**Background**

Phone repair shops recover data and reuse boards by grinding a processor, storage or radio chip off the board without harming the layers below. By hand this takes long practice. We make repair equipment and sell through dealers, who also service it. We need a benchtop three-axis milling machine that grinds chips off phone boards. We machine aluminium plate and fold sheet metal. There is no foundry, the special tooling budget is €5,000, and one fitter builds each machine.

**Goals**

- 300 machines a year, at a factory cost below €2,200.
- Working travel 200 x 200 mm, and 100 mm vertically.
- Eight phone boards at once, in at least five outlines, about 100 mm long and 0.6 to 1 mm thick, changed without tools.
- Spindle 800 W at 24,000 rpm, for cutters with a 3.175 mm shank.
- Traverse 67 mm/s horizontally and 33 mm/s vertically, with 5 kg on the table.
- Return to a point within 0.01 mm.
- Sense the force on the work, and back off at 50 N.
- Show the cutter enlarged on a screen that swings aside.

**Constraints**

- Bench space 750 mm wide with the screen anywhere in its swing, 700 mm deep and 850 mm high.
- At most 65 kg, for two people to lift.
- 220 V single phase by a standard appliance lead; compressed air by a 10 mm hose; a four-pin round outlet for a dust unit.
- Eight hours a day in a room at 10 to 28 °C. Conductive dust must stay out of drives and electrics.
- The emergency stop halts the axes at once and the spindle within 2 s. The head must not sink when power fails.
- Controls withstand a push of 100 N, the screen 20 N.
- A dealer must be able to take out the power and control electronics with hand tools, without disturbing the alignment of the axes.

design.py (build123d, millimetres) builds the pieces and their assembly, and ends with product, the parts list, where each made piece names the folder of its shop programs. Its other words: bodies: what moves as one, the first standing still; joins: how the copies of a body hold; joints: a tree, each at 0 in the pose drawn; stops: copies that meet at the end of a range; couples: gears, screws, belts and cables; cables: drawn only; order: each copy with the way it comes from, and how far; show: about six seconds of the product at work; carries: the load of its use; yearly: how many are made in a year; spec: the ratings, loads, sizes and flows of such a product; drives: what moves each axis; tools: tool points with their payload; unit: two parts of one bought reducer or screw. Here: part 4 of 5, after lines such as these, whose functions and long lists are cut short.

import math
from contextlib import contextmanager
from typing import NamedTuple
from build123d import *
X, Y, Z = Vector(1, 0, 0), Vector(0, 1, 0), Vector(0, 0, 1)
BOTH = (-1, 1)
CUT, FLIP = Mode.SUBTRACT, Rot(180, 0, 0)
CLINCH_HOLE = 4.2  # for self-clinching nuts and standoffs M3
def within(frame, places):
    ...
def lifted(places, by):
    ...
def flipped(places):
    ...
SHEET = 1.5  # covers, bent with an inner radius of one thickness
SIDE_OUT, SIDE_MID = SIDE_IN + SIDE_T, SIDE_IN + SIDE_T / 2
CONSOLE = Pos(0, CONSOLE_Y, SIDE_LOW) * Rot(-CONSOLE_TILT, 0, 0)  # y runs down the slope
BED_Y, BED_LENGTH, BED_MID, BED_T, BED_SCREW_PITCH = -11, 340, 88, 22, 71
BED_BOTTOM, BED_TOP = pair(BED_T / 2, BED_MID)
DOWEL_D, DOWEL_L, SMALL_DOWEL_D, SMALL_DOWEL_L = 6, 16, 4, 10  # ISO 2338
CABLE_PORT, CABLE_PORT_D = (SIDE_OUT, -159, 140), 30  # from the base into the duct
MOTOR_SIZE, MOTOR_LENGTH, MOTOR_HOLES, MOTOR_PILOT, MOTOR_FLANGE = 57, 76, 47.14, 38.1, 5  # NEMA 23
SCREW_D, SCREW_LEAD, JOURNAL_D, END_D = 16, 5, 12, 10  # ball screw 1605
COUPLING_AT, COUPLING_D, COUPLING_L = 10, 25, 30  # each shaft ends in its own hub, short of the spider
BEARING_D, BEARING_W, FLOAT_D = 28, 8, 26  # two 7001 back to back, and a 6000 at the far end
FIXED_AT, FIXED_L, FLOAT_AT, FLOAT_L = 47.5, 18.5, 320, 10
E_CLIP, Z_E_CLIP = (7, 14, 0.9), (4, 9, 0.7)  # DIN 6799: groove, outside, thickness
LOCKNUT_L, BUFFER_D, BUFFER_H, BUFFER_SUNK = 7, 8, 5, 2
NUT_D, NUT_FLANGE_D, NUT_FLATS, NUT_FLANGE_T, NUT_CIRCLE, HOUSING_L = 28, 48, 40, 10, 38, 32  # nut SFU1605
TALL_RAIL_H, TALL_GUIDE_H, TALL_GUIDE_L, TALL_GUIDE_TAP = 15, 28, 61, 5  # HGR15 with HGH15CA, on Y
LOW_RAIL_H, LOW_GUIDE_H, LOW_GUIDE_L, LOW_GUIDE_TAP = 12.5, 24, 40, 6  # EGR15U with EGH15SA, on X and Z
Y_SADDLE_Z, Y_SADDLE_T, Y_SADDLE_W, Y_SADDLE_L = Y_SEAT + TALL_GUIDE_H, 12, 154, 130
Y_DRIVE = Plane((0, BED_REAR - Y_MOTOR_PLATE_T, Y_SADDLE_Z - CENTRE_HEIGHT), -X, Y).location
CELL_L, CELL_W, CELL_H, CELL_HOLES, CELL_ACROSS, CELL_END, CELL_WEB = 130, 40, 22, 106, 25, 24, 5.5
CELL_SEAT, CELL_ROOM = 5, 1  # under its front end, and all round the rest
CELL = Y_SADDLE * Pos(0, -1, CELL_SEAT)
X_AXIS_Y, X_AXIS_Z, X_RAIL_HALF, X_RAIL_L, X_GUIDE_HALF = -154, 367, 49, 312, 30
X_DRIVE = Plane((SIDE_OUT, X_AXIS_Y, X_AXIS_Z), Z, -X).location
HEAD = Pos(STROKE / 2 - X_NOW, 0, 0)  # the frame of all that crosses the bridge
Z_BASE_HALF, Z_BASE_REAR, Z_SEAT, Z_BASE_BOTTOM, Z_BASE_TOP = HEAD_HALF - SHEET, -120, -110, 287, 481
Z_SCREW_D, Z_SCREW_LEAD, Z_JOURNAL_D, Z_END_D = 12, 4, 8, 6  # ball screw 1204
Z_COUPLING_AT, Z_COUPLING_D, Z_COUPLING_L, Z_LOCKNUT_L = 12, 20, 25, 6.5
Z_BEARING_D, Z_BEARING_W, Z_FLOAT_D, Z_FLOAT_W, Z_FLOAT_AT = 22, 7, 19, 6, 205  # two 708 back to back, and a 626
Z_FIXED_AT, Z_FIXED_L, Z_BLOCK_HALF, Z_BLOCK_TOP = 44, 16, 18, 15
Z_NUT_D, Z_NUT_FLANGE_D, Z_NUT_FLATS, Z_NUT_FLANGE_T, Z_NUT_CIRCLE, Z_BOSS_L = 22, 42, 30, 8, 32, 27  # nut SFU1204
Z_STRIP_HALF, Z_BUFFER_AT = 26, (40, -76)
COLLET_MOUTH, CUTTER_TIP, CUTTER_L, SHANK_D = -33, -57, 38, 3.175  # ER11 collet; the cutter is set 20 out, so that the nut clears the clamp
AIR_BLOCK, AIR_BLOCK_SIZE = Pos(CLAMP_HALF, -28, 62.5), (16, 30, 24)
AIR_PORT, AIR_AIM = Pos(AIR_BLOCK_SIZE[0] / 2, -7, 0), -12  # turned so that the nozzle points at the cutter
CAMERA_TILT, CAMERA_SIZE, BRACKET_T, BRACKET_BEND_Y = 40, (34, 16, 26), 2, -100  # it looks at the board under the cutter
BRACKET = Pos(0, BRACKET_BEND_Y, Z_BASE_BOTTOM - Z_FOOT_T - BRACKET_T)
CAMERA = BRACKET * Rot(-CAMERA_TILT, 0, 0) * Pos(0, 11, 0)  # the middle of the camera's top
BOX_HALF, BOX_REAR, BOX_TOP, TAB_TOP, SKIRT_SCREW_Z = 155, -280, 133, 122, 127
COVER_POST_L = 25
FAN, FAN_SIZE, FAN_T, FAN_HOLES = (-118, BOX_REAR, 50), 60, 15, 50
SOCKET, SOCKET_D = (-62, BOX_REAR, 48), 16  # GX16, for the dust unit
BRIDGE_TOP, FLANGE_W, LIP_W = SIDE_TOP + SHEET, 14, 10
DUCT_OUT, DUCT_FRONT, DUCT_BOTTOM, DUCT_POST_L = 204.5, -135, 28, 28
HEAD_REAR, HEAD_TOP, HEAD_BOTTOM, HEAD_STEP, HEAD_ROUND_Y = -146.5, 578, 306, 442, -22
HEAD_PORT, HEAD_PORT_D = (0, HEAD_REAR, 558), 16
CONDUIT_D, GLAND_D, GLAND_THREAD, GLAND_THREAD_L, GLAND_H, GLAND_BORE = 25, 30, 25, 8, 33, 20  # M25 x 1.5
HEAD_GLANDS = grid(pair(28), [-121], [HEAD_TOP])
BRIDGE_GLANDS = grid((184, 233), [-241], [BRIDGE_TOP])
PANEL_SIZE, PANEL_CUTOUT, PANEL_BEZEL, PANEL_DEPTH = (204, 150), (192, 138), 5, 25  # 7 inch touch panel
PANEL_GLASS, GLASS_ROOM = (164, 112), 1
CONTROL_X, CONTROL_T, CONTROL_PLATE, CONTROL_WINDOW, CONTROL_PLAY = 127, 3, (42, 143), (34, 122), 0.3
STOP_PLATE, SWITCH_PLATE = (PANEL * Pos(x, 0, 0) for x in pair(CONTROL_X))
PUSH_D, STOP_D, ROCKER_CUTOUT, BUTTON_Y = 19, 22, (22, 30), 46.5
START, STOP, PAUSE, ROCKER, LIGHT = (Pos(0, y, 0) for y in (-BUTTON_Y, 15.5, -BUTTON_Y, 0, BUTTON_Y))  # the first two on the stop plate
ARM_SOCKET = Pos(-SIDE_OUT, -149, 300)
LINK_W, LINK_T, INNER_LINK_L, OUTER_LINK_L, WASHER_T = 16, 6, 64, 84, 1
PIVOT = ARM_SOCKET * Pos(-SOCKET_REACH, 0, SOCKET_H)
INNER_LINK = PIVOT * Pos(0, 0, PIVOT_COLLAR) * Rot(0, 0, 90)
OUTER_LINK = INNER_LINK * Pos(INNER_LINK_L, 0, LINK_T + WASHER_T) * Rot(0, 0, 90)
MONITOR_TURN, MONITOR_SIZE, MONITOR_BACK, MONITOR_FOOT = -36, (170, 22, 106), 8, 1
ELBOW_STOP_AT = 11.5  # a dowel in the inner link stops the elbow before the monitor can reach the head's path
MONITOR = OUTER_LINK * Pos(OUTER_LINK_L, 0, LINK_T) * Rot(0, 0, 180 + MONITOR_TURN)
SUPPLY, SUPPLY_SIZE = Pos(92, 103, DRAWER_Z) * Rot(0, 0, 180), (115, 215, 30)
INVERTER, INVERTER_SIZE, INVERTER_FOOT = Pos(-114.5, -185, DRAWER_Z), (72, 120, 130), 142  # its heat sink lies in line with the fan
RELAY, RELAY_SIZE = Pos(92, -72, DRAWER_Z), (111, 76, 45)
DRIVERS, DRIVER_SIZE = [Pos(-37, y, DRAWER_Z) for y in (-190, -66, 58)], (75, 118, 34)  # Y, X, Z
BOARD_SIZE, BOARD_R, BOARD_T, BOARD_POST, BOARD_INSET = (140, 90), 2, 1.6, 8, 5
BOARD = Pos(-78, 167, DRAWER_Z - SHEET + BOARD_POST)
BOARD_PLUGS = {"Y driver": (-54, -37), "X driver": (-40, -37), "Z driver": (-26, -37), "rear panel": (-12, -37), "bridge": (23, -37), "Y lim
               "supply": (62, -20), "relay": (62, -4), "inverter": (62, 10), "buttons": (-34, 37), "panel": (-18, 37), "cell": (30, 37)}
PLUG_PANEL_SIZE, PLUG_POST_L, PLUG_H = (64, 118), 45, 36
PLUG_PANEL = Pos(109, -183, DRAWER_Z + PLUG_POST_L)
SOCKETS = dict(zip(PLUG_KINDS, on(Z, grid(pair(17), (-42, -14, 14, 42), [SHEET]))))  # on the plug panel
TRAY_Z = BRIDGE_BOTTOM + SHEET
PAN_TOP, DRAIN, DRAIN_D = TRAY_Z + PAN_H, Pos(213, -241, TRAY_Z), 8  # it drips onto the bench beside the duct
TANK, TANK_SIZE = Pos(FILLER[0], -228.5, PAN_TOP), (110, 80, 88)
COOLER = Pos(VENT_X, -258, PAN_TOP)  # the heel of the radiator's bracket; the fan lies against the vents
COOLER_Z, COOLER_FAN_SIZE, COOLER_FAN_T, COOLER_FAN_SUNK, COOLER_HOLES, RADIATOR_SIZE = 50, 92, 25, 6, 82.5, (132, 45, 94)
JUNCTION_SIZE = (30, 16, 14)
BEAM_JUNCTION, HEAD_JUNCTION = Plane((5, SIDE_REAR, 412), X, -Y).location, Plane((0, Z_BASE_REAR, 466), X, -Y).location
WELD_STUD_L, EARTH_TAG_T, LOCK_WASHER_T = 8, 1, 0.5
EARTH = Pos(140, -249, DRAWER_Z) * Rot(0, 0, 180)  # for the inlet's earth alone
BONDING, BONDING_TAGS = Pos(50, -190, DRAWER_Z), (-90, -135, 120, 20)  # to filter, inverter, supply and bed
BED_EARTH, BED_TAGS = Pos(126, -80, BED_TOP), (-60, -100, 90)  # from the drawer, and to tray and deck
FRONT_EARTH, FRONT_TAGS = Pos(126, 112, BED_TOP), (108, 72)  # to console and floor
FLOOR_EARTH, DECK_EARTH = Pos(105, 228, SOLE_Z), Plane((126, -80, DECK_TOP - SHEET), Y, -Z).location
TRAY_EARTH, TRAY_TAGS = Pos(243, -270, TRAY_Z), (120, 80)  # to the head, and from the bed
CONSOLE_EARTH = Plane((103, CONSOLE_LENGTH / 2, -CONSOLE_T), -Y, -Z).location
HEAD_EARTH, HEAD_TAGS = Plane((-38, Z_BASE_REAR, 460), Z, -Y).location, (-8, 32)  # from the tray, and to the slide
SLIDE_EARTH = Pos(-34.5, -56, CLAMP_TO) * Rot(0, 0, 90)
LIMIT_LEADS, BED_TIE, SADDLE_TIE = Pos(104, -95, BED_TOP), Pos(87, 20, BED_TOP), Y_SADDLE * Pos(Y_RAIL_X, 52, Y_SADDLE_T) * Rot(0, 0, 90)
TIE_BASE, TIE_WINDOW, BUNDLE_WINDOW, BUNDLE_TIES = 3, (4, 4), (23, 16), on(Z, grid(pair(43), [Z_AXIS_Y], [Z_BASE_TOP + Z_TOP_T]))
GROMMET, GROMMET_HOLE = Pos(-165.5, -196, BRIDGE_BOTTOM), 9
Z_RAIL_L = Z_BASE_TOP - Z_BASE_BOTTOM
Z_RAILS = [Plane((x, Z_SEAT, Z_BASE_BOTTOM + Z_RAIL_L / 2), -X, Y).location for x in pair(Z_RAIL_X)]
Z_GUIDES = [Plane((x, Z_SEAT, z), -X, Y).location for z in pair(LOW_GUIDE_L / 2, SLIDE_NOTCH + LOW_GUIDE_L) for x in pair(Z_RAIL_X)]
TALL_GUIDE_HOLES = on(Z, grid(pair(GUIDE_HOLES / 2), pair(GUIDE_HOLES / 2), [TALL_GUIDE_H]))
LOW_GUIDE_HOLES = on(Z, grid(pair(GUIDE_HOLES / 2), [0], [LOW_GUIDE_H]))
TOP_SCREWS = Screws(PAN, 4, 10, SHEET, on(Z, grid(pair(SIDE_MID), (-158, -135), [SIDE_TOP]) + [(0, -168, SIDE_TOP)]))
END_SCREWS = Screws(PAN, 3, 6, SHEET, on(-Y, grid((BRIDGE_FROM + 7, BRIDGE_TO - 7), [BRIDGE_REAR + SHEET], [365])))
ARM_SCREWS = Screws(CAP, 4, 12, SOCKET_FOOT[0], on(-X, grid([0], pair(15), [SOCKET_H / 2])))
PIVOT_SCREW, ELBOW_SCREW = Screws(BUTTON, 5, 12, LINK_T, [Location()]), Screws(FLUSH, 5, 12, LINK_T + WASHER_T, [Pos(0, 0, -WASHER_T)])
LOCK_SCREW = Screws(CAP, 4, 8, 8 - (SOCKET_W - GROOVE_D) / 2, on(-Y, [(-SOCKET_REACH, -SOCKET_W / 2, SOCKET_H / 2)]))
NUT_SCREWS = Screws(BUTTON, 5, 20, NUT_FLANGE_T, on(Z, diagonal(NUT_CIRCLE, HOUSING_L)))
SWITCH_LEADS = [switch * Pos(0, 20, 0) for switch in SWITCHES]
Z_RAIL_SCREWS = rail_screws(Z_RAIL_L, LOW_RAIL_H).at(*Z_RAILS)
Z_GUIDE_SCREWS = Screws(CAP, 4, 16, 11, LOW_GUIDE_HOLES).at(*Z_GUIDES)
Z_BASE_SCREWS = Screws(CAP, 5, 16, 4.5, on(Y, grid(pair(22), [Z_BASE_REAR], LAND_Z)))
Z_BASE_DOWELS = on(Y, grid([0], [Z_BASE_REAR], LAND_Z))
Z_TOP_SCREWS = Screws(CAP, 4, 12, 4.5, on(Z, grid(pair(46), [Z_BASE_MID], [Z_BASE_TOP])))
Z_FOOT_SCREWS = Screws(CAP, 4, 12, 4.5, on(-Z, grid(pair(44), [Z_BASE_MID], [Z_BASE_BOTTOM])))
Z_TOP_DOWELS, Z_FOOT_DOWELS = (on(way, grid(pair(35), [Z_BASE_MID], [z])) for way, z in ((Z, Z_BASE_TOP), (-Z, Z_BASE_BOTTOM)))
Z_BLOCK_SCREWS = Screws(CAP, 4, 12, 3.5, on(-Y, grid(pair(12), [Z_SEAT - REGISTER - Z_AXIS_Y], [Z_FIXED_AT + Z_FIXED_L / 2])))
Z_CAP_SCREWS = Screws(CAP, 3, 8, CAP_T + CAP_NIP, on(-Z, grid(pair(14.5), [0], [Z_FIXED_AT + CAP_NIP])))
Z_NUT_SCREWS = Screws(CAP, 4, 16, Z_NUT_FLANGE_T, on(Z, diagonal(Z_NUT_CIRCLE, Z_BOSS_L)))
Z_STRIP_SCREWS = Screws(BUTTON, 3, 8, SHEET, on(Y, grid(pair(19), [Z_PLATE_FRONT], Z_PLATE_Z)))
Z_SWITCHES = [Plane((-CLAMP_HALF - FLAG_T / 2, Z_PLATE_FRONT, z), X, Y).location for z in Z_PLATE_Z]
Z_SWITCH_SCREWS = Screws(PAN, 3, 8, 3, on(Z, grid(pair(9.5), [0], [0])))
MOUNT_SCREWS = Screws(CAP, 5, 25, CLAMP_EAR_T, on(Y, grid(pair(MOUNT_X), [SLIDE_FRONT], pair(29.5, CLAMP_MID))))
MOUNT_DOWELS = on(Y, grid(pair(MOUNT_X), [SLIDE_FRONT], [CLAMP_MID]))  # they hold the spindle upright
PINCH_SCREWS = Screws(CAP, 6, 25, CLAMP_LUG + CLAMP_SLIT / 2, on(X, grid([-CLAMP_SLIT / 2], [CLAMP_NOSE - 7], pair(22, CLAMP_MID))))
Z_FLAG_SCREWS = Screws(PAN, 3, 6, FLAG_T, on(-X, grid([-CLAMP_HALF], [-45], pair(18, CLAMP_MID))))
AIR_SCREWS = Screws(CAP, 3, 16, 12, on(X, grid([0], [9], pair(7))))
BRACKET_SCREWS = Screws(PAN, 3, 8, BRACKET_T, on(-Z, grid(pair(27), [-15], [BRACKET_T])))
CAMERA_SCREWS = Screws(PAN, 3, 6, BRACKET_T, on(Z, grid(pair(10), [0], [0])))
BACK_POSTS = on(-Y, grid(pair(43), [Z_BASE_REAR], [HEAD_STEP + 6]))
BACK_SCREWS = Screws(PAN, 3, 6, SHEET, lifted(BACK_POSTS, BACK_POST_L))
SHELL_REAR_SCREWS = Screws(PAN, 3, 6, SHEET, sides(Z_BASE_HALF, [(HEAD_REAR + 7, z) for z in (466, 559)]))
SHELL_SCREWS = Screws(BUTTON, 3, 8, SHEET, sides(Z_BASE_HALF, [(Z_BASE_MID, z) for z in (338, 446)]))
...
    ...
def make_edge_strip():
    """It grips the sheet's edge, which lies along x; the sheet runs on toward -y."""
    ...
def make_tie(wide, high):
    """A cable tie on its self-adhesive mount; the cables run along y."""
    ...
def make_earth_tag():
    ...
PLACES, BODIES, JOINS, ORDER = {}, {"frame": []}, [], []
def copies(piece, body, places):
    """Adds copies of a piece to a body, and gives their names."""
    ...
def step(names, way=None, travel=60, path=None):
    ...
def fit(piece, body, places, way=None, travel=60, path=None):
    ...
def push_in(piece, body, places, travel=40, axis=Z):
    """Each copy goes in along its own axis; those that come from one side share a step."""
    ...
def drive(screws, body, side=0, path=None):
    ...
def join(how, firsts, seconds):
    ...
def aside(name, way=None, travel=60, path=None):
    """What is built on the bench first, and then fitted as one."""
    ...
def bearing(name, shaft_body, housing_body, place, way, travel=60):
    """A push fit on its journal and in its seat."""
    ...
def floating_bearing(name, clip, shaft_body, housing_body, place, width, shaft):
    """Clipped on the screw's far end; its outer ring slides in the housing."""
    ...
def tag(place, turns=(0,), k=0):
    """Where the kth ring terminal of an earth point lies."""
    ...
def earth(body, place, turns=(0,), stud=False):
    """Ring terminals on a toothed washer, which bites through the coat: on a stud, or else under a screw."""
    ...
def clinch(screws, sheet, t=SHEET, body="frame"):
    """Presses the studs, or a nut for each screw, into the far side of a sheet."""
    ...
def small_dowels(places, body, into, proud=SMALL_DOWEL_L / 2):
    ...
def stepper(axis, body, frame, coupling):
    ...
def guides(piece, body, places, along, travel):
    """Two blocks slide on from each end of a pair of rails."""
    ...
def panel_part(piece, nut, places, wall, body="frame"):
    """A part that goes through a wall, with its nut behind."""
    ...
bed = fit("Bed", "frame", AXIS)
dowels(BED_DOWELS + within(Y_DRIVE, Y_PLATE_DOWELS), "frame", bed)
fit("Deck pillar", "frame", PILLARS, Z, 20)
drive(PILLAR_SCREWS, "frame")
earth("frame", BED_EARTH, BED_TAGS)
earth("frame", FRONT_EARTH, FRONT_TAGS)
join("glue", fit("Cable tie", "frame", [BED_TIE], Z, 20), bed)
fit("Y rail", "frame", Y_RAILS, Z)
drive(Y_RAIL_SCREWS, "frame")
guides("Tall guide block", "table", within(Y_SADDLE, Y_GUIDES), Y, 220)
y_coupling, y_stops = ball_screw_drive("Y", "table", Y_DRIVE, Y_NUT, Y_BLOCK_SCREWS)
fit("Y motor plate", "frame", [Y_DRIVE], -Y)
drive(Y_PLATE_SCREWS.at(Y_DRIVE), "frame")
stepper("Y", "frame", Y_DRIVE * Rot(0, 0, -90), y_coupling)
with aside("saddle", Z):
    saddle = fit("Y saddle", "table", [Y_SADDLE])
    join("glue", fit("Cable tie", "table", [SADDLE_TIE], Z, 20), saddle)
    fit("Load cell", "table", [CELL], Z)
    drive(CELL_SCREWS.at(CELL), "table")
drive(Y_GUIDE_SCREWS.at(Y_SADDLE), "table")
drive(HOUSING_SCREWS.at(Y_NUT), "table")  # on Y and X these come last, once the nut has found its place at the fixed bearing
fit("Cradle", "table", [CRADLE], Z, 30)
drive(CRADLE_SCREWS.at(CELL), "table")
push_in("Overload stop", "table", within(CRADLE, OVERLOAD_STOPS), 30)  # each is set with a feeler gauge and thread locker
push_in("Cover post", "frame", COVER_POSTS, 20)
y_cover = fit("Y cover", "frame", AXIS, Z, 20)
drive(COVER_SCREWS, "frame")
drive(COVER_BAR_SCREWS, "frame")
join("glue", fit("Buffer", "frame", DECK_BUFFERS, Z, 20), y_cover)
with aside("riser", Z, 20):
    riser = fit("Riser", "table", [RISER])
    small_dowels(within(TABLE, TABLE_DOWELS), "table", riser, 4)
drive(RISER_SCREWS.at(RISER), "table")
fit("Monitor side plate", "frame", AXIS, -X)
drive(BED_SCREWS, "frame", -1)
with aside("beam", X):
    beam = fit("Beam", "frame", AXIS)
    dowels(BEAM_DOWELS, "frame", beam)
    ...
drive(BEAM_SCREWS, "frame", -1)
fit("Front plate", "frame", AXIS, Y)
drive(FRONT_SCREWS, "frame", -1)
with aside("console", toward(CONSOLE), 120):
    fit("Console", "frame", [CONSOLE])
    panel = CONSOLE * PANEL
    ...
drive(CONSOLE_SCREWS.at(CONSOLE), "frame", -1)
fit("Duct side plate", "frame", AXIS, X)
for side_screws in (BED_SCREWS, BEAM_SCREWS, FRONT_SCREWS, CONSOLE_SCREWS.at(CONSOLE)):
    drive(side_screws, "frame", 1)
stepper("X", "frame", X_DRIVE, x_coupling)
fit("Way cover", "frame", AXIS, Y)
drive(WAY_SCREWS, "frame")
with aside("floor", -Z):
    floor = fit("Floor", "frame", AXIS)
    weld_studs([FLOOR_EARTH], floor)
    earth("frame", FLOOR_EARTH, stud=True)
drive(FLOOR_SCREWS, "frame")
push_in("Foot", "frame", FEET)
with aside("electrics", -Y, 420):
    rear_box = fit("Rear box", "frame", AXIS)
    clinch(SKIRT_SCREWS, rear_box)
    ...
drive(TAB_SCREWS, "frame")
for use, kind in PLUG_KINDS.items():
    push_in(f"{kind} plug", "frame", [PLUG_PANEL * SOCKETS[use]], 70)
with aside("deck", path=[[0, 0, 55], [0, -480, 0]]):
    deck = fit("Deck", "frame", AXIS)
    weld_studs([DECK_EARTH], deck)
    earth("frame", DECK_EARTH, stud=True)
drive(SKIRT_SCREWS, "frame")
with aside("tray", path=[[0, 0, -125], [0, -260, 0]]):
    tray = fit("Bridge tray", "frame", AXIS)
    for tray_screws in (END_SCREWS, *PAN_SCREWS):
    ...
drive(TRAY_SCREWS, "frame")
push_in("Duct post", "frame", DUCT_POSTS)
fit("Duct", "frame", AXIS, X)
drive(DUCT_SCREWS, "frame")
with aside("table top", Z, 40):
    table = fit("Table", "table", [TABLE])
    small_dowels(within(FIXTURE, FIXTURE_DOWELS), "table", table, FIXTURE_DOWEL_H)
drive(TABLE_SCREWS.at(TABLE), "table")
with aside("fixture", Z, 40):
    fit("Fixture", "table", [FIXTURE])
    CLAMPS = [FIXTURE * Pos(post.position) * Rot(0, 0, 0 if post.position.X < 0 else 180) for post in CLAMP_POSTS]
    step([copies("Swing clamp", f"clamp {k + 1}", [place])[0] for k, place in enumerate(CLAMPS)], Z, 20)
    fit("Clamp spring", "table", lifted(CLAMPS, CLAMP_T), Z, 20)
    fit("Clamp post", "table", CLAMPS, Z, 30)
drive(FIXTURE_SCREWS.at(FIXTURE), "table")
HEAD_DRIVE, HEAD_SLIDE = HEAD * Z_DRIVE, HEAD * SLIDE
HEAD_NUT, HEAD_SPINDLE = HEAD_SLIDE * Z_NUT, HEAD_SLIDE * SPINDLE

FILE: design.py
with aside("Z unit", Y, 160):
    z_base = fit("Z base", "carriage", [HEAD])
    join("press", fit("Dowel", "carriage", lifted(within(HEAD, Z_BASE_DOWELS), -DOWEL_L / 2), -Y, 20), z_base)
    small_dowels(within(HEAD, Z_TOP_DOWELS + Z_FOOT_DOWELS), "carriage", z_base)
    fit("Z rail", "carriage", within(HEAD, Z_RAILS), Y)
    drive(Z_RAIL_SCREWS.at(HEAD), "carriage")
    guides("Low guide block", "slide", within(HEAD_SLIDE, Z_GUIDES), Z, 140)
    with aside("Z screw set", Y, 80):
        z_screw = copies("Z ball screw", "Z screw", [HEAD_DRIVE])
        step(z_screw + copies("Z ball nut", "slide", [HEAD_NUT]))
        z_slide = fit("Z slide", "slide", [HEAD_SLIDE], Z, 160)
        small_dowels(within(HEAD_SLIDE, MOUNT_DOWELS), "slide", z_slide)
        drive(Z_NUT_SCREWS.at(HEAD_NUT), "slide")
        fit("Z bearing block", "carriage", [HEAD_DRIVE], Z)
        for row in (1, 0):
            bearing("Bearing 708", "Z screw", "carriage", HEAD_DRIVE * Pos(0, 0, Z_FIXED_AT + row * Z_BEARING_W), Z, 40)
        fit("Locknut M8", "Z screw", [HEAD_DRIVE * Pos(0, 0, Z_FIXED_AT)], Z)
        fit("Z bearing cap", "carriage", [HEAD_DRIVE], Z)
        drive(Z_CAP_SCREWS.at(HEAD_DRIVE), "carriage")
        z_coupling = fit("Z coupling", "Z screw", [HEAD_DRIVE * Pos(0, 0, Z_COUPLING_AT)], Z)
        join("clamp", z_coupling, z_screw)
        floating_bearing("Bearing 626", "Z E-clip", "Z screw", "carriage", HEAD_DRIVE * Pos(0, 0, Z_FLOAT_AT), Z_FLOAT_W, z_screw)
    drive(Z_BLOCK_SCREWS.at(HEAD_DRIVE), "carriage")
    drive(Z_GUIDE_SCREWS.at(HEAD_SLIDE), "slide")
    z_foot = fit("Z foot plate", "carriage", [HEAD], -Z)
    drive(Z_FOOT_SCREWS.at(HEAD), "carriage")
    z_top = fit("Z motor plate", "carriage", [HEAD], Z)
    drive(Z_TOP_SCREWS.at(HEAD), "carriage")
    join("glue", fit("Bundle tie", "carriage", within(HEAD, BUNDLE_TIES), Z, 30), z_top)
    stepper("Z", "carriage", HEAD_DRIVE * Rot(0, 0, -90), z_coupling)
    z_buffers = [HEAD * Pos(*Z_BUFFER_AT, Z_BASE_BOTTOM) * FLIP, HEAD * Pos(*Z_BUFFER_AT, Z_BASE_TOP)]
    z_stops = fit("Buffer", "carriage", z_buffers, Y, 30)
    join("glue", z_stops, z_foot + z_top)
    fit("Z limit switch", "carriage", within(HEAD, Z_SWITCHES), Y)
    drive(Z_SWITCH_SCREWS.at(*within(HEAD, Z_SWITCHES)), "carriage")
    fit("Junction block", "carriage", [HEAD * HEAD_JUNCTION], -Y)
    drive(JUNCTION_SCREWS.at(HEAD * HEAD_JUNCTION), "carriage")
    earth("carriage", HEAD * HEAD_EARTH, HEAD_TAGS)
    with aside("camera", -Z):
        fit("Camera bracket", "carriage", [HEAD * BRACKET])
        push_in("Camera", "carriage", [HEAD * CAMERA], 40, -Z)
        drive(CAMERA_SCREWS.at(HEAD * CAMERA), "carriage")
    drive(BRACKET_SCREWS.at(HEAD * BRACKET), "carriage")
drive(Z_BASE_SCREWS.at(HEAD), "carriage")
fit("Z cover strip", "carriage", [HEAD], Y)
drive(Z_STRIP_SCREWS.at(HEAD), "carriage")

# The spindle is clamped on the bench, with its lamp; the air pipe is fitted once it is on the slide.
AIR_IN, AIR_OUT = (HEAD_SLIDE * AIR_BLOCK * AIR_PORT * Pos(0, 0, s * AIR_BLOCK_SIZE[2] / 2) * Rot(0, 0, AIR_AIM) for s in (1, -1))
with aside("spindle unit", Y, 160):
    spindle_clamp = fit("Spindle clamp", "slide", [HEAD_SLIDE])
    earth("slide", HEAD_SLIDE * SLIDE_EARTH)
    spindle = copies("Spindle", "slide", [HEAD_SPINDLE])
    spindle_shaft = copies("Spindle shaft", "spindle", [HEAD_SPINDLE])
    step(spindle + spindle_shaft, Z, 200)
    join("clamp", spindle_clamp, spindle)
    drive(PINCH_SCREWS.at(HEAD_SLIDE), "slide")
    push_in("Spindle plug", "slide", [HEAD_SPINDLE * SPINDLE_PLUG], 30)
    join("clamp", fit("Ring lamp", "slide", [HEAD_SPINDLE], -Z), spindle)
    collet = fit("Collet", "spindle", [HEAD_SPINDLE * Pos(0, 0, COLLET_MOUTH)], -Z, 30)
    fit("Collet nut", "spindle", [HEAD_SPINDLE * Pos(0, 0, COLLET_MOUTH)], -Z, 30)
    join("clamp", collet, fit("Cutter", "spindle", [HEAD_SPINDLE * Pos(0, 0, CUTTER_TIP)], -Z, 40))
    fit("Z flag", "slide", [HEAD_SLIDE], -X)
    drive(Z_FLAG_SCREWS.at(HEAD_SLIDE), "slide")
drive(MOUNT_SCREWS.at(HEAD_SLIDE), "slide")
with aside("air pipe", X):
    fit("Air block", "slide", [HEAD_SLIDE * AIR_BLOCK])
    fit("Hose fitting", "slide", [AIR_IN], Z, 20)
    pipe = fit("Air pipe", "slide", [AIR_OUT], -Z, 20)
    join("snap", push_in("Nozzle", "slide", [AIR_OUT * NOZZLE], 20, -Z), pipe)
drive(AIR_SCREWS.at(HEAD_SLIDE * AIR_BLOCK), "slide")

# The head's back and the bridge's top carry the conduits. Cables and tubes are drawn through and connected with head and bridge
# still open; the head's shell and the bridge's back carry none, and come off again by themselves.
push_in("Head post", "carriage", within(HEAD, BACK_POSTS))
with aside("head back", -Y, 80):
    head_back = fit("Head back", "carriage", [HEAD])
    clinch(SHELL_REAR_SCREWS.at(HEAD), head_back, body="carriage")
    port = [HEAD * Plane(HEAD_PORT, X, -Y).location]
    step(copies("Air port", "carriage", port) + copies("Port collar", "carriage", port), -Y)
    push_in("Socket nut", "carriage", flipped(lifted(port, -SHEET)))
    panel_part("Conduit fitting", "Conduit nut", [HEAD * Pos(point) for point in HEAD_GLANDS], SHEET, "carriage")
drive(BACK_SCREWS.at(HEAD), "carriage")
with aside("bridge cover", path=[[0, 0, 3], [0, -200, 0]]):
    fit("Bridge cover", "frame", AXIS)
    panel_part("Conduit fitting", "Conduit nut", [Pos(point) for point in BRIDGE_GLANDS], SHEET)
drive(TOP_SCREWS, "frame", path=[[0, 0, 20], [0, -20, 0], [0, 0, 200]])
with aside("head cover", Y, 200):
    shell = fit("Head shell", "carriage", [HEAD])
    join("weld", fit("Head roof", "carriage", [HEAD], Z), shell)  # TIG corner seam, ground flush
drive(SHELL_SCREWS.at(HEAD), "carriage")
drive(SHELL_REAR_SCREWS.at(HEAD), "carriage")
fit("Bridge back", "frame", AXIS, -Y)
drive(END_SCREWS, "frame")

# The monitor on its arm; the screws at pivot and elbow go in with thread locker.
fit("Arm socket", "frame", [ARM_SOCKET], -X)
drive(ARM_SCREWS.at(ARM_SOCKET), "frame")
ELBOW = INNER_LINK * Pos(INNER_LINK_L, 0, LINK_T)
with aside("monitor arm", path=[[0, 0, 20], [-120, 0, 0]]):
    fit("Arm pivot", "arm", [PIVOT])
    inner_link = fit("Inner link", "arm", [INNER_LINK], Z)
    small_dowels([ELBOW * Pos(-ELBOW_STOP_AT, 0, 0)], "arm", inner_link)
    ELBOW_STOP_PIN = BODIES["arm"][-1]
    drive(PIVOT_SCREW.at(INNER_LINK), "arm")
    fit("Nylon washer", "arm", [ELBOW], Z)
    fit("Outer link", "forearm", [OUTER_LINK], Z)
    ELBOW_PIN, = drive(ELBOW_SCREW.at(OUTER_LINK), "arm")
    glass = MONITOR * Plane((0, MONITOR_BACK + MONITOR_SIZE[1] - 2, MONITOR_MID), X, Y).location
    step(copies("Monitor", "monitor", [MONITOR]) + copies("Monitor glass", "monitor", [glass]), Z)
    fit("Nylon washer", "monitor", [MONITOR * Pos(0, 0, -LINK_T) * FLIP], -Z, 30)
    fit("Thumb screw", "monitor", [MONITOR * Pos(0, 0, -LINK_T - WASHER_T) * FLIP], -Z, 30)
ARM_LOCK, = drive(LOCK_SCREW.at(ARM_SOCKET), "frame")


def each(name, piece):
    """All copies of a piece, in their places."""
    return [place * piece for place in PLACES[name]]


def screws_of(kind, m, length):
    return each(f"{kind} M{m}x{length}", make_screw(kind, m, length))


# ================================================================ cables and hoses
MAINS, EARTH_WIRE, POWER, BLACK_WIRE = "#6b4226 plastic", "#3f9a35 plastic", "#c0281e plastic", "black plastic"
SIGNAL, MOTOR, TUBE = "grey plastic", "black rubber", "#bfe0f0 plastic"
BEND = 3.4  # radius of each bend, in diameters


def at(frame, x=0, y=0, z=0):
    return (frame * Pos(x, y, z)).position


def laid(body, d, *corners):
    """A run on one body: straight from corner to corner, with a round bend at each."""
    corners = [Vector(corner) for corner in corners]
    ways = [(b - a).normalized() for a, b in zip(corners, corners[1:])]
    points = [(corners[0], ways[0])]
    for corner, before, after in zip(corners[1:], ways, ways[1:]):
        reach = BEND * d * math.tan(math.radians(before.get_angle(after)) / 2)
        points += [(corner - before * reach, before), (corner + after * reach, after)]
    points.append((corners[-1], ways[-1]))
    return [held(body, point, way) for k, (point, way) in enumerate(points) if not k or (point - points[k - 1][0]).dot(way) > 1]


def held(body, point, way):
    return [body, [round(v, 2) for v in Vector(point)], [round(v, 3) for v in Vector(way).normalized()]]


def cable(d, finish, *runs):
    return {"d": d, "finish": finish, "through": [point for run in runs for point in run]}


def lead(d, finish, *corners, body="frame"):
    return cable(d, finish, laid(body, d, *corners))


def two_wires(apart, *corners):
    """Out and back, side by side."""
    return [lead(1.6, finish, *(Vector(corner) + apart * s for corner in corners)) for s, finish in zip(BOTH, (POWER, BLACK_WIRE))]


def plug(name, z, dx=0):
    """From one of the control board's plugs straight up to z."""
    foot = at(BOARD, *BOARD_PLUGS[name], BOARD_T + 7) + X * dx
    return [foot, (foot.X, foot.Y, z)]


def socket(use, z, dx=0, dy=0):
    """From under a socket of the plug panel straight down to z."""
    foot = at(PLUG_PANEL * SOCKETS[use], dx, dy, -12)
    return [foot, (foot.X, foot.Y, z)]


def plugged(use, z, dx=0, dy=0):
    """From the plug on that socket straight up to z."""
    top = at(PLUG_PANEL * SOCKETS[use], dx, dy, PLUG_H)
    return [top, (top.X, top.Y, z)]


def arch(k, dx=0, dy=0):
    """Over conduit k from the bridge to the head, at a place in its section."""
    shift, swing = Vector(dx, dy, 0), Vector(-dx, dy, 0)
    (bulge, bulge_way), (crown, crown_way), (neck, neck_way) = CONDUIT_SHAPE[k]
    return [held("frame", Vector(BRIDGE_GLANDS[k]) + Z * GLAND_H + shift, Z), held("frame", Vector(bulge) + shift, bulge_way),
            held("frame", Vector(crown) + Vector(dx, 1.4 * dy, dx) * 0.7, crown_way), held("carriage", Vector(neck) + swing, neck_way),
            held("carriage", at(HEAD, *HEAD_GLANDS[k]) + Z * GLAND_H + swing, -Z)]


def under_gland(k, z, dx=0, dy=0, head=False):
    x, y, _ = at(HEAD, *HEAD_GLANDS[k]) if head else BRIDGE_GLANDS[k]
    return (x + (-dx if head else dx), y + dy, z)


def up_the_duct(front, outer):
    """The corners of one of four lanes: through the side plate, up the duct, and back along the tray."""
    x, y, z = SIDE_OUT + (22 if outer else 13), CABLE_PORT[1] + (7.5 if front else -7.5), CABLE_PORT[2] + (-3 if outer else 4)
    return [(x, y, z), (x, y, TRAY_Z + (16 if front else 7))]


def head(x, y, z):
    return at(HEAD, x, y, z)


def head_lane(d, dx, dy, *corners):
    """From under the first conduit, and forward through the tie beside the Z motor."""
    return laid("carriage", d, under_gland(0, HEAD_TOP, dx, dy, True), under_gland(0, 560, dx, dy, True), *corners)


def onto(top):
    """Straight down onto a fitting of the slide."""
    return [held("slide", top + Z * 4, -Z), held("slide", top, -Z)]


def switch_lead(drive, k, back):
    """From a limit switch of X or Y straight through its hole."""
    return [at(drive * SWITCH_LEADS[k], 0, -0.5, 3), at(drive * SWITCH_LEADS[k], 0, -0.5, -back)]


def from_tag(place, turns=(0,), k=0):
    """Straight out of a ring terminal's barrel."""
    return [at(tag(place, turns, k), reach, 0, 2.5) for reach in (17, 28)]


def behind(x, s, depth):
    return at(CONSOLE, x, s, -depth)


# Three points of each conduit's arch, each with its heading.
CONDUIT_SHAPE = [(((181, -254, 563), (-0.12, 0, 1)), ((148, -242, 669), (-0.5, 0.25, 0.83)), ((4, -138, 674), (-0.55, 0.28, -0.79))),
                 (((224, -258, 546), (-0.22, -0.1, 1)), ((178, -259, 661), (-0.5, 0.15, 0.85)), ((54, -139, 675), (-0.45, 0.3, -0.84)))]
TIE_MID = TIE_BASE + TIE_WINDOW[1] / 2
LOW_LANE, HIGH_LANE, TOP_LANE, BED_LANE = 61.5, 68, 72.5, BED_TOP + 3.5  # three over the units and under the bed, and one on the bed
Y_TERMINALS, X_TERMINALS, Z_TERMINALS = (lambda y, out=0, up=0, driver=driver: at(driver, DRIVER_SIZE[0] / 2 + 10 + out, y, 21 + up) for driver in DRIVERS)
SUPPLY_REAR = at(SUPPLY, 0, SUPPLY_SIZE[1] / 2 - 2).Y
INVERTER_SIDE, INVERTER_REAR, _ = at(INVERTER, INVERTER_SIZE[0] / 2, -INVERTER_SIZE[1] / 2)
RELAY_SIDE, RELAY_REAR, _ = at(RELAY, -RELAY_SIZE[0] / 2, -RELAY_SIZE[1] / 2)
RELAY_FRONT = RELAY_REAR + RELAY_SIZE[1]
_, JUNCTION_BACK, JUNCTION_FOOT = at(BEAM_JUNCTION, 0, -JUNCTION_SIZE[1] / 2, JUNCTION_SIZE[2])
HEAD_JUNCTION_TOP = HEAD_JUNCTION.position.Z + JUNCTION_SIZE[1] / 2
STOP_AT, SPINDLE_EXIT = (STOP_PLATE * STOP).position, HEAD_SPINDLE * SPINDLE_PLUG * Pos(PLUG_EXIT)

# Supply rails
#   220 V, 6 A:  inlet > filter > mains switch with its breaker > power supply, and inverter (1.5 kW) > spindle (800 W, 4 A).
#   24 V, 14.6 A, power supply, minus earthed:  through the stop relay > three drivers (4.2 A peak) > steppers (3 A);  straight to the control board (2 A).
#   24 V from the board:  touch panel, six limit switches, flow switch, both fans, pump, the dust unit's socket, and the stop relay.
#   12 V, 1 A, and 5 V, 0.5 A, from the board's converters:  lamp, camera and monitor;  the drivers' inputs, and by 3.3 V the controller and the load cell.
# The stop's two contacts are the two channels of the stop relay, which switches 24 V only and checks its own contacts; the start button resets it.
# It cuts the drivers and the inverter's run input at once, and tells the board. The inverter brakes the spindle within 2 s, and the delayed
# contacts then switch its torque off. The axes have no encoders and no brakes; the controller backs an axis off when the load cell feels 50 N.
# The inlet's earth goes to the drawer, and from there to filter, inverter (and by its cable the spindle), supply and bed; from the bed to console,
# floor, deck and tray, and on to head and slide. The drawer's two studs earth the rear box. The other covers lie over sheathed cables only.
# The coolant is water with inhibited glycol:  pump > spindle > radiator > flow switch > tank. The radiator sheds about 8 W/K, so the water runs
# 10 K over the room in grinding and 20 K at full power; without flow, or over 50 C, the board stops the spindle.
# One conduit carries the spindle's cable, the head's earth and both coolant tubes, the other the Z motor's cable and the head's signals.
# With the deck off, the drawer comes out once its eight plugs, the spindle's cable and the bed's earth lead are undone.
CABLES = [
    # on the drawer: mains and earth
    lead(5, MAINS, (107, -259, 49), (71, -259, 45)),
    lead(5, MAINS, (71, -233, 40), *reversed(socket("mains", 40, -3, -3))),
    lead(5, MAINS, *socket("mains", 34, 0, 4), (88, -160, 34), (31, -125, 28), (31, -32, 28), (52, SUPPLY_REAR, 36)),
    lead(5, MAINS, *socket("mains", 30, 3, -3), (95, -267, 30), (95, -267, 65), (-56, -267, 65), (-56, -266, 122), (-92, -266, 122), (-92, INVERTER_REAR, 122)),
    lead(3, EARTH_WIRE, (115, -258, 51), (110, -249, 27), from_tag(EARTH)[0]),
    lead(2.5, EARTH_WIRE, *from_tag(BONDING, BONDING_TAGS, 0), (50, -230, 30)),
    lead(2.5, EARTH_WIRE, *from_tag(BONDING, BONDING_TAGS, 1), (17, -236, 62), (-50, -241, 62), (-50, -241, 110), (INVERTER_SIDE, -240, 110)),
    lead(2.5, EARTH_WIRE, *from_tag(BONDING, BONDING_TAGS, 2), (25, -130, 26), (25, -20, 26), (40, -10, 44), (60, -14, 42), (60, SUPPLY_REAR, 40)),
    lead(2.5, EARTH_WIRE, *from_tag(BONDING, BONDING_TAGS, 3), (150, -135, 26), (150, -135, 104), *reversed(from_tag(BED_EARTH, BED_TAGS, 0))),
    lead(1.6, EARTH_WIRE, (61, SUPPLY_REAR, 38), (64, -11, 38), (80, -11, 38), (80, SUPPLY_REAR, 38)),  # earths the 24 V minus
    # 24 V and the stop
    lead(4, POWER, (112, SUPPLY_REAR, 38), (112, RELAY_FRONT, 38)),
    lead(3.5, POWER, (RELAY_SIDE, -104, 49), (23.5, -104, 49), Y_TERMINALS(-12, 13, 4), Y_TERMINALS(-12, 0, 4)),
    lead(3.5, POWER, (RELAY_SIDE, -78, 49), X_TERMINALS(-12, 0, 4)),
    lead(3.5, POWER, (RELAY_SIDE, -42, 49), (23.5, -42, 49), Z_TERMINALS(-12, 13, 4), Z_TERMINALS(-12, 0, 4)),
    lead(4, POWER, (100, 4, 44), (100, 4, 60), *reversed(plug("supply", 60))),
    lead(3, POWER, *plug("relay", 66), (50, 20, 64), (50, RELAY_FRONT, 62)),
    lead(4, SIGNAL, *socket("stop", 42), (144, -190, 42), (144, RELAY_REAR, 42)),
    lead(3, SIGNAL, (RELAY_SIDE, -100, 62), (26, -104, TOP_LANE), (-46, -139, TOP_LANE), (-50, -228, TOP_LANE), (-50, -228, 100), (INVERTER_SIDE, -228, 100)),
    # step and direction, the inverter's control, and the motors
    *[lead(4, SIGNAL, *plug(f"{axis} driver", HIGH_LANE), terminals(24, -5, 23), terminals(24, -5, 7))
      for axis, terminals in (("Y", Y_TERMINALS), ("X", X_TERMINALS), ("Z", Z_TERMINALS))],
    lead(3, SIGNAL, *plug("inverter", TOP_LANE), (-60, 130, TOP_LANE), (-60, -218, TOP_LANE), (-60, -218, 100), (INVERTER_SIDE, -218, 100)),
    lead(5, MOTOR, *socket("Y motor", 41), Y_TERMINALS(-32)),
    lead(5, MOTOR, *socket("X motor", 40), (57, -137, 42), X_TERMINALS(-34, 14, -3), X_TERMINALS(-34, 0, -3)),
    lead(5, MOTOR, *socket("Z motor", 34), (19, -128, 34), (19, 14, 42), Z_TERMINALS(-32)),
    # from the board to the rear panel and the sockets
    *two_wires(X, *plug("rear panel", LOW_LANE, -2), (-72, -100, LOW_LANE), (-72, -254, LOW_LANE), (-91, -263.5, 72)),
    lead(3, POWER, *plug("rear panel", LOW_LANE, 2), (-67, -100, LOW_LANE), (-66, -252, LOW_LANE), (SOCKET[0], BOX_REAR + 12, SOCKET[2])),
    lead(5, SIGNAL, *plug("bridge", LOW_LANE), (-41, 0, LOW_LANE), (-16, -92, LOW_LANE), (28, -150, LOW_LANE), (55, -166, 41), *reversed(socket("bridge", 41))),
    lead(3, SIGNAL, *plug("Y limits", LOW_LANE), (-10, -20, LOW_LANE), (40, -128, LOW_LANE), *reversed(socket("table", 47, 0, 2))),
    lead(3, SIGNAL, *plug("cell", 56), (-36, 130, LOW_LANE), (-16, -20, LOW_LANE), (36, -133, LOW_LANE), *reversed(socket("table", 47, 0, -2))),
    lead(4, SIGNAL, *plug("panel", 55), (-74, 130, LOW_LANE), (-46, -10, LOW_LANE), (-28, -100, LOW_LANE), (30, -170, LOW_LANE), *reversed(socket("console", 38, 0, 2))),
    lead(3, SIGNAL, *plug("buttons", 55), (-80, 130, LOW_LANE), (-52, -10, LOW_LANE), (-34, -104, LOW_LANE), (28, -178, LOW_LANE), *reversed(socket("console", 40, 0, -2))),
    # from the plugs along the bed to the console, and the bed's earth leads
    lead(6, MAINS, *plugged("mains", 127), (109, -196, 127), (111, -110, 122), (113, -50, BED_LANE), (113, 150, BED_LANE), behind(CONTROL_X - 4, 61.5, 22)),
    lead(4, SIGNAL, *plugged("stop", 122), (151, -200, 122), (151, -110, 122), (151, -50, BED_LANE), (151, 172, BED_LANE), (125, 175, 96), (-103, 172, 98), behind(STOP_AT.X + 10.5, STOP_AT.Y, 40)),
    lead(2.5, SIGNAL, behind(STOP_AT.X, STOP_AT.Y - 10.5, 40), behind(STOP_AT.X, 37.5, 32)),
    lead(4, SIGNAL, *plugged("console", 122, 2), (145, -180, 122), (145, -110, 122), (145, -50, BED_LANE), (152, 150, BED_LANE + 6), (60, 160, 113), behind(60, 55, PANEL_DEPTH)),
    lead(3, SIGNAL, *plugged("console", 120, -2, 2), (140, -178, 120), (140, -110, 120), (140, -50, BED_LANE), (140, 135, 106), behind(CONTROL_X, 30, 36)),
    lead(3, SIGNAL, behind(CONTROL_X - 7.5, 30, 30), behind(104, 24, 30), behind(-104, 24, 30), behind(7.5 - CONTROL_X, 30, 30)),
    lead(3, SIGNAL, behind(CONTROL_X + 7.5, 30, 32), behind(146, 40, 32), behind(146, 113, 32), behind(CONTROL_X + 7.5, 123, 32)),
    lead(2.5, EARTH_WIRE, *from_tag(FRONT_EARTH, FRONT_TAGS, 0), (118, 173, 113), *reversed(from_tag(CONSOLE * CONSOLE_EARTH))),
    lead(2.5, EARTH_WIRE, *from_tag(FRONT_EARTH, FRONT_TAGS, 1), (135, 164, 102), (140, 175, 70), (142, 220, 58), (145, 228, 20), *reversed(from_tag(FLOOR_EARTH))),
    lead(2.5, EARTH_WIRE, *from_tag(BED_EARTH, BED_TAGS, 2), (126, 40, 106), (126, 40, 160), *reversed(from_tag(DECK_EARTH))),  # slack, so that the deck lifts off
    # Y axis
    lead(6, MOTOR, *plugged("Y motor", 128), (70, -250, 128), at(Y_DRIVE, -MOTOR_SIZE / 2 - 28, 0, 8 - MOTOR_LENGTH), at(Y_DRIVE, -MOTOR_SIZE / 2 - 8, 0, 8 - MOTOR_LENGTH)),
    lead(2.5, SIGNAL, *switch_lead(Y_DRIVE, 0, 10.5), (-33, -105, 73.5), at(LIMIT_LEADS, 0, -2, -25.5), at(LIMIT_LEADS, 0, -2, 17), *reversed(plugged("table", 116, 3))),
    lead(2.5, SIGNAL, *switch_lead(Y_DRIVE, 1, 10.5), at(LIMIT_LEADS, 0, 2, -25.5), at(LIMIT_LEADS, 0, 2, 21), *reversed(plugged("table", 120, 0, -3))),
    cable(3, SIGNAL, laid("frame", 3, *plugged("table", 124, -2, 1), (97, -70, 122), (107, -20, BED_LANE), at(BED_TIE, 21, 30, TIE_MID), at(BED_TIE, 0, 30, TIE_MID), at(BED_TIE, 0, -60, TIE_MID)),
          laid("table", 3, at(SADDLE_TIE, -85, -29, 12), at(SADDLE_TIE, 0, -29, TIE_MID), at(CELL, CELL_W / 2, 53, TIE_MID + Y_SADDLE_T - CELL_SEAT))),  # a loop that rolls beside the saddle
    # up the duct to the bridge
    lead(6, MOTOR, *plugged("X motor", 137), *up_the_duct(False, True), (200, -208, TRAY_Z + 7), (245, -220, X_AXIS_Z), at(X_DRIVE, 0, -MOTOR_SIZE / 2 - 8, 8 - MOTOR_LENGTH)),
    lead(6, SIGNAL, *plugged("bridge", 144), (135, -151.5, 144), *up_the_duct(True, False), (194, -198, TRAY_Z + 16), (150, -192, 366), (15, -192, 376), (14, -190, JUNCTION_FOOT)),
    lead(2.5, EARTH_WIRE, *from_tag(BED_EARTH, BED_TAGS, 1), (128, -125, 134), (150, -146.5, 140), (192.2, -146.5, 140), (192.2, -146.5, 322), (250, -150, 322), (252, -225, 322),
         *reversed(from_tag(TRAY_EARTH, TRAY_TAGS, 1))),
    lead(2.5, SIGNAL, *switch_lead(X_DRIVE, 0, 22), (40, -207, 412), (16, -207, 414), (16, JUNCTION_BACK, 414)),
    lead(2.5, SIGNAL, *switch_lead(X_DRIVE, 1, 42), (-143, -217, 422), (-7, -217, 422), (-7, JUNCTION_BACK, 416)),
    *two_wires(X, (-5, JUNCTION_BACK, 408), (-5, -214, 408), (-16, -214, 340), (-27, -216, 340)),
    *two_wires(X, (0, JUNCTION_BACK, 408), (0, -234, 408), at(TANK * TANK_RETURN, 0, 0, 19) + Z * 8),
    *two_wires(Z, (10, JUNCTION_BACK, 408), (10, -268, 408), (54, -268, 408)),
    cable(4, MOTOR, laid("frame", 4, (5, JUNCTION_BACK, 414), (5, -274, 414), (GROMMET.position.X, -274, 380), at(GROMMET, z=30), at(GROMMET, z=-3)),
          [held("frame", (-203, -172, 295), (-0.8, 0.6, -0.12)), held("forearm", (-283, -109, 305), (-0.8, 0.5, 0.38)), held("monitor", at(MONITOR, *MONITOR_LEAD), Z)]),
    lead(5, TUBE, at(COOLER * RADIATOR_PORTS[0], z=6), at(TANK * TANK_RETURN, z=FLOW_SWITCH_L)),
    # over the conduits to the head
    *[cable(CONDUIT_D, "#2b2b2e plastic", [held("frame", Vector(BRIDGE_GLANDS[k]) + Z * 8, Z)], arch(k), [held("carriage", at(HEAD, *HEAD_GLANDS[k]) + Z * 8, -Z)]) for k in (0, 1)],
    # The spindle's cable hangs in a loop beside the clamp, which rolls up by half the stroke.
    cable(7, MOTOR, laid("frame", 7, (-106, INVERTER_REAR, 144), (-106, -269, 144), (109, -269, 144), (109, -166.5, 144), *up_the_duct(False, False),
                         under_gland(0, 346, -3, -4), under_gland(0, BRIDGE_TOP, -3, -4)),
          arch(0, -3, -4), head_lane(7, -3, -4, head(-45, -135, 530), head(-45, -130, 499), head(-48.5, -41.5, 499), head(-47.5, -41.5, 377)),
          [held("carriage", head(-46, -19, 354), Y), held("carriage", head(-45, 4, 377), Z)], laid("slide", 7, at(SPINDLE_EXIT, 25, 0, -26), at(SPINDLE_EXIT, 25), at(SPINDLE_EXIT))),
    # From their ties the tubes and the thin leads are cut just long enough for the slide's lowest place, and arch up 20 under the roof at its highest.
    cable(5, TUBE, laid("frame", 5, at(TANK * TANK_OUTLET), (176, -204, 344), (176, -216, 392), under_gland(0, 426, -3, 4), under_gland(0, BRIDGE_TOP, -3, 4)),
          arch(0, -3, 4), head_lane(5, -3, 4, head(-34.5, -117, 530), head(-34.5, -117, 504), head(-34.5, -62, 504)), onto(at(HEAD_SPINDLE, *SPINDLE_NIPPLES[1]) + Z * 12)),
    cable(5, TUBE, laid("frame", 5, at(COOLER * RADIATOR_PORTS[1], z=6), (189, -234, PAN_TOP + COOLER_Z + 20), under_gland(0, 424, 6), under_gland(0, BRIDGE_TOP, 6)),
          arch(0, 6), head_lane(5, 6, 0, head(-40, -119, 530), head(-40, -119, 498), head(-40, -70, 498)), onto(at(HEAD_SPINDLE, *SPINDLE_NIPPLES[0]) + Z * 12)),
    cable(2.5, EARTH_WIRE, laid("frame", 2.5, *from_tag(TRAY_EARTH, TRAY_TAGS, 0), (222, -246, 338), under_gland(0, 350, 3, -6.5), under_gland(0, BRIDGE_TOP, 3, -6.5)),
          arch(0, 3, -6.5), head_lane(2.5, 3, -6.5, head(-38, -137, 544), head(-35, -137, 506), from_tag(HEAD * HEAD_EARTH, HEAD_TAGS, 0)[0])),
    cable(2.5, EARTH_WIRE, laid("carriage", 2.5, *from_tag(HEAD * HEAD_EARTH, HEAD_TAGS, 1), head(-53, -125, 498), head(-47, -105, 507), head(-42, -70, 507)),
          laid("slide", 2.5, at(HEAD_SLIDE, -37, -28, 125), *reversed(from_tag(HEAD_SLIDE * SLIDE_EARTH)))),
    cable(6, MOTOR, laid("frame", 6, *plugged("Z motor", 137), (158, -151.5, 137), *up_the_duct(True, True), (197, -206, TRAY_Z + 16),
                         under_gland(1, TRAY_Z + 20, -4), under_gland(1, BRIDGE_TOP, -4)),
          arch(1, -4), laid("carriage", 6, under_gland(1, HEAD_TOP, -4, 0, True), under_gland(1, 501, -4, 0, True), head(37, -73, 503), head(33, -92, 554))),
    cable(5, SIGNAL, laid("frame", 5, (6, -190, JUNCTION_FOOT), (6, -200, 366), (213, -196, 374), under_gland(1, 387, 4, -3), under_gland(1, BRIDGE_TOP, 4, -3)),
          arch(1, 4, -3), laid("carriage", 5, under_gland(1, HEAD_TOP, 4, -3, True), under_gland(1, 533, 4, -3, True), head(9, -129, 500), head(10, -129, HEAD_JUNCTION_TOP))),
    # in the head
    lead(2.5, SIGNAL, head(-12, -129, HEAD_JUNCTION_TOP), head(-12, -136, 494), head(-50, -136, 496), head(-51, -69, 495), head(-52, -64, 489.2), body="carriage"),
    lead(2.5, SIGNAL, head(-8, -131, HEAD_JUNCTION_TOP), head(-8, -139, 502), head(-53, -139, 504), head(-53, -90, 504), head(-54.5, -48.5, 504), head(-54.5, -48.5, 282), head(-52, -62.5, 282),
         body="carriage"),
    lead(3, MOTOR, head(-4, -131, HEAD_JUNCTION_TOP), head(-4, -141, 508), head(-52, -141, 509), head(-52, -90, 508), head(-54.5, -44.5, 509), head(-54.5, -44.5, 265),
         at(HEAD * CAMERA, -49, 0, -12), at(HEAD * CAMERA, -CAMERA_SIZE[0] / 2, 0, -12), body="carriage"),
    cable(2.5, POWER, laid("carriage", 2.5, head(4, -129, HEAD_JUNCTION_TOP), head(4, -140, 497), head(52, -140, 497), head(52, -72, 497)),
          laid("slide", 2.5, at(HEAD_SLIDE, 44, -6, 130), at(HEAD_SPINDLE, 44, 19, -5), at(HEAD_SPINDLE, 25, 15, -5))),
    cable(6, "#3a7fd0 plastic", laid("carriage", 6, head(0, -130.5, 551), head(0, -135, 504), head(46, -135, 503), head(46, -72, 502)), onto(at(AIR_IN, z=14))),
]


if __name__ == "__main__":
    assembly = Compound(children=[
        *each("Bed", make_bed()),  # Bed
        *each("Dowel", make_dowel(DOWEL_D, DOWEL_L)),  # Dowel
        *each("Small dowel", make_dowel(SMALL_DOWEL_D, SMALL_DOWEL_L)),  # Small dowel
        *each("Deck pillar", make_deck_pillar()),  # Deck pillar
        *each("Cable tie", make_tie(*TIE_WINDOW)),  # Cable tie
        *each("Y rail", make_rail(BED_LENGTH, TALL_RAIL_H)),  # Y rail
        *each("Tall guide block", make_guide(TALL_GUIDE_L, TALL_GUIDE_H, TALL_RAIL_H, TALL_GUIDE_HOLES, TALL_GUIDE_TAP)),  # Tall guide block
        *each("Limit switch", make_limit_switch()),  # Limit switch
        *each("Ball screw", make_ball_screw(SCREW_D, JOURNAL_D, END_D, screw_start(COUPLING_AT, COUPLING_L), FIXED_AT - LOCKNUT_L, FIXED_AT + 2 * BEARING_W, FLOAT_AT + 1, BEARING_W, E_CLIP)),  # Ball screw
        *each("Ball nut", make_ball_nut(SCREW_D, NUT_D, HOUSING_L, NUT_FLANGE_D, NUT_FLATS, NUT_FLANGE_T, NUT_SCREWS)),  # Ball nut
        *each("Nut housing", make_nut_housing()),  # Nut housing
        *each("Limit flag", make_limit_flag()),  # Limit flag
        *each("Fixed block", make_fixed_block()),  # Fixed block
        *each("Bearing 7001 inner ring", make_inner_ring(JOURNAL_D, BEARING_D, BEARING_W)),  # Bearing 7001 inner ring
        *each("Bearing 7001 outer ring", make_outer_ring(JOURNAL_D, BEARING_D, BEARING_W)),  # Bearing 7001 outer ring
        *each("Bearing cap", make_bearing_cap()),  # Bearing cap
        *each("Locknut M12", make_locknut(JOURNAL_D, 22, LOCKNUT_L)),  # Locknut M12
        *each("Coupling", make_coupling(COUPLING_D, COUPLING_L, END_D)),  # Coupling
        *each("Bearing 6000 inner ring", make_inner_ring(END_D, FLOAT_D, BEARING_W)),  # Bearing 6000 inner ring
        *each("Bearing 6000 outer ring", make_outer_ring(END_D, FLOAT_D, BEARING_W)),  # Bearing 6000 outer ring
        *each("E-clip", make_e_clip(*E_CLIP)),  # E-clip
        *each("Floating block", make_floating_block()),  # Floating block
        *each("Buffer", make_buffer()),  # Buffer
        *each("Y motor plate", make_y_motor_plate()),  # Y motor plate
        *each("Stepper rotor", make_stepper_rotor()),  # Stepper rotor
        *each("Stepper", make_stepper()),  # Stepper
        *each("Y saddle", make_y_saddle()),  # Y saddle
        *each("Load cell", make_load_cell()),  # Load cell
        *each("Cradle", make_cradle()),  # Cradle
        *each("Overload stop", make_set_screw()),  # Overload stop
        *each("Cover post", make_post(COVER_POST_L)),  # Cover post
        *each("Y cover", make_y_cover()),  # Y cover
        *each("Monitor side plate", make_monitor_side_plate()),  # Monitor side plate
        *each("Beam", make_beam()),  # Beam
        *each("X rail", make_rail(X_RAIL_L, LOW_RAIL_H)),  # X rail
        *each("Low guide block", make_guide(LOW_GUIDE_L, LOW_GUIDE_H, LOW_RAIL_H, LOW_GUIDE_HOLES, LOW_GUIDE_TAP)),  # Low guide block
        *each("X saddle", make_x_saddle()),  # X saddle
        *each("Front plate", make_front_plate()),  # Front plate
        *each("Console", make_console()),  # Console
        *each("Touch panel", make_touch_panel()),  # Touch panel
        *each("Touch glass", make_glass(*PANEL_GLASS)),  # Touch glass
        *each("Panel clip", make_panel_clip()),  # Panel clip
        *each("Stop plate", make_stop_plate()),  # Stop plate
        *each("Switch plate", make_switch_plate()),  # Switch plate
        *each("Push button", make_push_button()),  # Push button
        *each("Button nut", make_nut(PUSH_D, 22, 3)),  # Button nut
        *each("Emergency stop", make_stop_button()),  # Emergency stop
        *each("Stop nut", make_nut(STOP_D, 25, 4)),  # Stop nut
        *each("Mains switch", make_rocker()),  # Mains switch
        *each("Lock washer", make_lock_washer()),  # Lock washer
        *each("Earth tag", make_earth_tag()),  # Earth tag
        *each("Duct side plate", make_duct_side_plate()),  # Duct side plate
        *each("Way cover", make_way_cover()),  # Way cover
        *each("Rear box", make_rear_box()),  # Rear box
        *each("Clinch nut", make_clinch_nut()),  # Clinch nut
        *each("Weld stud", make_stud(4, WELD_STUD_L)),  # Weld stud
        *each("Nut M4", make_nut(4, 7, 3.2)),  # Nut M4
        *each("Base fan", make_fan(FAN_SIZE, FAN_T, FAN_HOLES, 4.3)),  # Base fan
        *each("Fan guard", make_fan_guard()),  # Fan guard
        *each("Filter mat", make_filter_mat()),  # Filter mat
        *each("Filter cover", make_filter_cover()),  # Filter cover
        *each("Lock nut M4", make_lock_nut(4, 7, 3.2, 5)),  # Lock nut M4
        *each("Dust unit socket", make_socket()),  # Dust unit socket
        *each("Socket nut", make_nut(SOCKET_D, 19, 3)),  # Socket nut
        *each("Mains inlet", make_inlet()),  # Mains inlet
        *each("Deck", make_deck()),  # Deck
        *each("Floor", make_floor()),  # Floor
        *each("Drawer", make_drawer()),  # Drawer
        *each("Clinch stud M4", make_stud(EARTH_STUDS.m, EARTH_STUDS.length)),  # Clinch stud M4
        *each("Clinch stud M3", make_stud(DRIVER_STUDS.m, DRIVER_STUDS.length)),  # Clinch stud M3
        *each("Clinch standoff", make_ring(3, CLINCH_HOLE, BOARD_POST)),  # Clinch standoff
        *each("Power supply", make_supply()),  # Power supply
        *each("Inverter", make_inverter()),  # Inverter
        *each("Mains filter", make_filter()),  # Mains filter
        *each("Lock nut M3", make_lock_nut(3, 5.5, 2.4, 4)),  # Lock nut M3
        *each("Stop relay", make_relay()),  # Stop relay
        *each("Stepper driver", make_driver()),  # Stepper driver
        *each("Control board", make_control_board()),  # Control board
        *each("Panel post", make_post(PLUG_POST_L)),  # Panel post
        *each("Plug panel", make_plug_panel()),  # Plug panel
        *each("Mains socket", make_socket(live=True)),  # Mains socket
        *each("Motor socket", make_socket()),  # Motor socket
        *each("Signal socket", make_socket(12)),  # Signal socket
        *each("Mains plug", make_plug()),  # Mains plug
        *each("Motor plug", make_plug()),  # Motor plug
        *each("Signal plug", make_plug()),  # Signal plug
        *each("Foot", make_foot()),  # Foot
        *each("Bridge tray", make_bridge_tray()),  # Bridge tray
        *each("Edge strip", make_edge_strip()),  # Edge strip
        *each("Grommet", make_grommet()),  # Grommet
        *each("Junction block", make_junction_block()),  # Junction block
        *each("Drip pan", make_drip_pan()),  # Drip pan
        *each("Pump and tank", make_tank()),  # Pump and tank
        *each("Flow switch", make_flow_switch()),  # Flow switch
        *each("Radiator bracket", make_radiator_bracket()),  # Radiator bracket
        *each("Radiator", make_radiator()),  # Radiator
        *each("Radiator fan", make_fan(COOLER_FAN_SIZE, COOLER_FAN_T, COOLER_HOLES, 3.4, COOLER_FAN_SUNK)),  # Radiator fan
        *each("Duct post", make_post(DUCT_POST_L)),  # Duct post
        *each("Duct", make_duct()),  # Duct
        *each("Riser", make_riser()),  # Riser
        *each("Table", make_table()),  # Table
        *each("Fixture", make_fixture()),  # Fixture
        *each("Swing clamp", make_swing_clamp()),  # Swing clamp
        *each("Clamp spring", make_clamp_spring()),  # Clamp spring
        *each("Clamp post", make_shoulder_screw()),  # Clamp post
        *each("Z base", make_z_base()),  # Z base
        *each("Z rail", make_rail(Z_RAIL_L, LOW_RAIL_H)),  # Z rail
        *each("Z ball screw", make_ball_screw(Z_SCREW_D, Z_JOURNAL_D, Z_END_D, screw_start(Z_COUPLING_AT, Z_COUPLING_L), Z_FIXED_AT - Z_LOCKNUT_L, Z_FIXED_AT + 2 * Z_BEARING_W, Z_FLOAT_AT, Z_FLOAT_W, Z_E_CLIP)),  # Z ball screw
        *each("Z ball nut", make_ball_nut(Z_SCREW_D, Z_NUT_D, Z_BOSS_L, Z_NUT_FLANGE_D, Z_NUT_FLATS, Z_NUT_FLANGE_T, Z_NUT_SCREWS)),  # Z ball nut
        *each("Z slide", make_z_slide()),  # Z slide
        *each("Z bearing block", make_z_bearing_block()),  # Z bearing block
        *each("Bearing 708 inner ring", make_inner_ring(Z_JOURNAL_D, Z_BEARING_D, Z_BEARING_W)),  # Bearing 708 inner ring
        *each("Bearing 708 outer ring", make_outer_ring(Z_JOURNAL_D, Z_BEARING_D, Z_BEARING_W)),  # Bearing 708 outer ring
        *each("Z bearing cap", make_z_bearing_cap()),  # Z bearing cap
        *each("Locknut M8", make_locknut(Z_JOURNAL_D, 16, Z_LOCKNUT_L)),  # Locknut M8
        *each("Z coupling", make_coupling(Z_COUPLING_D, Z_COUPLING_L, Z_END_D)),  # Z coupling
        *each("Bearing 626 inner ring", make_inner_ring(Z_END_D, Z_FLOAT_D, Z_FLOAT_W)),  # Bearing 626 inner ring
        *each("Bearing 626 outer ring", make_outer_ring(Z_END_D, Z_FLOAT_D, Z_FLOAT_W)),  # Bearing 626 outer ring
        *each("Z E-clip", make_e_clip(*Z_E_CLIP)),  # Z E-clip
        *each("Z foot plate", make_z_foot_plate()),  # Z foot plate
        *each("Z motor plate", make_z_motor_plate()),  # Z motor plate
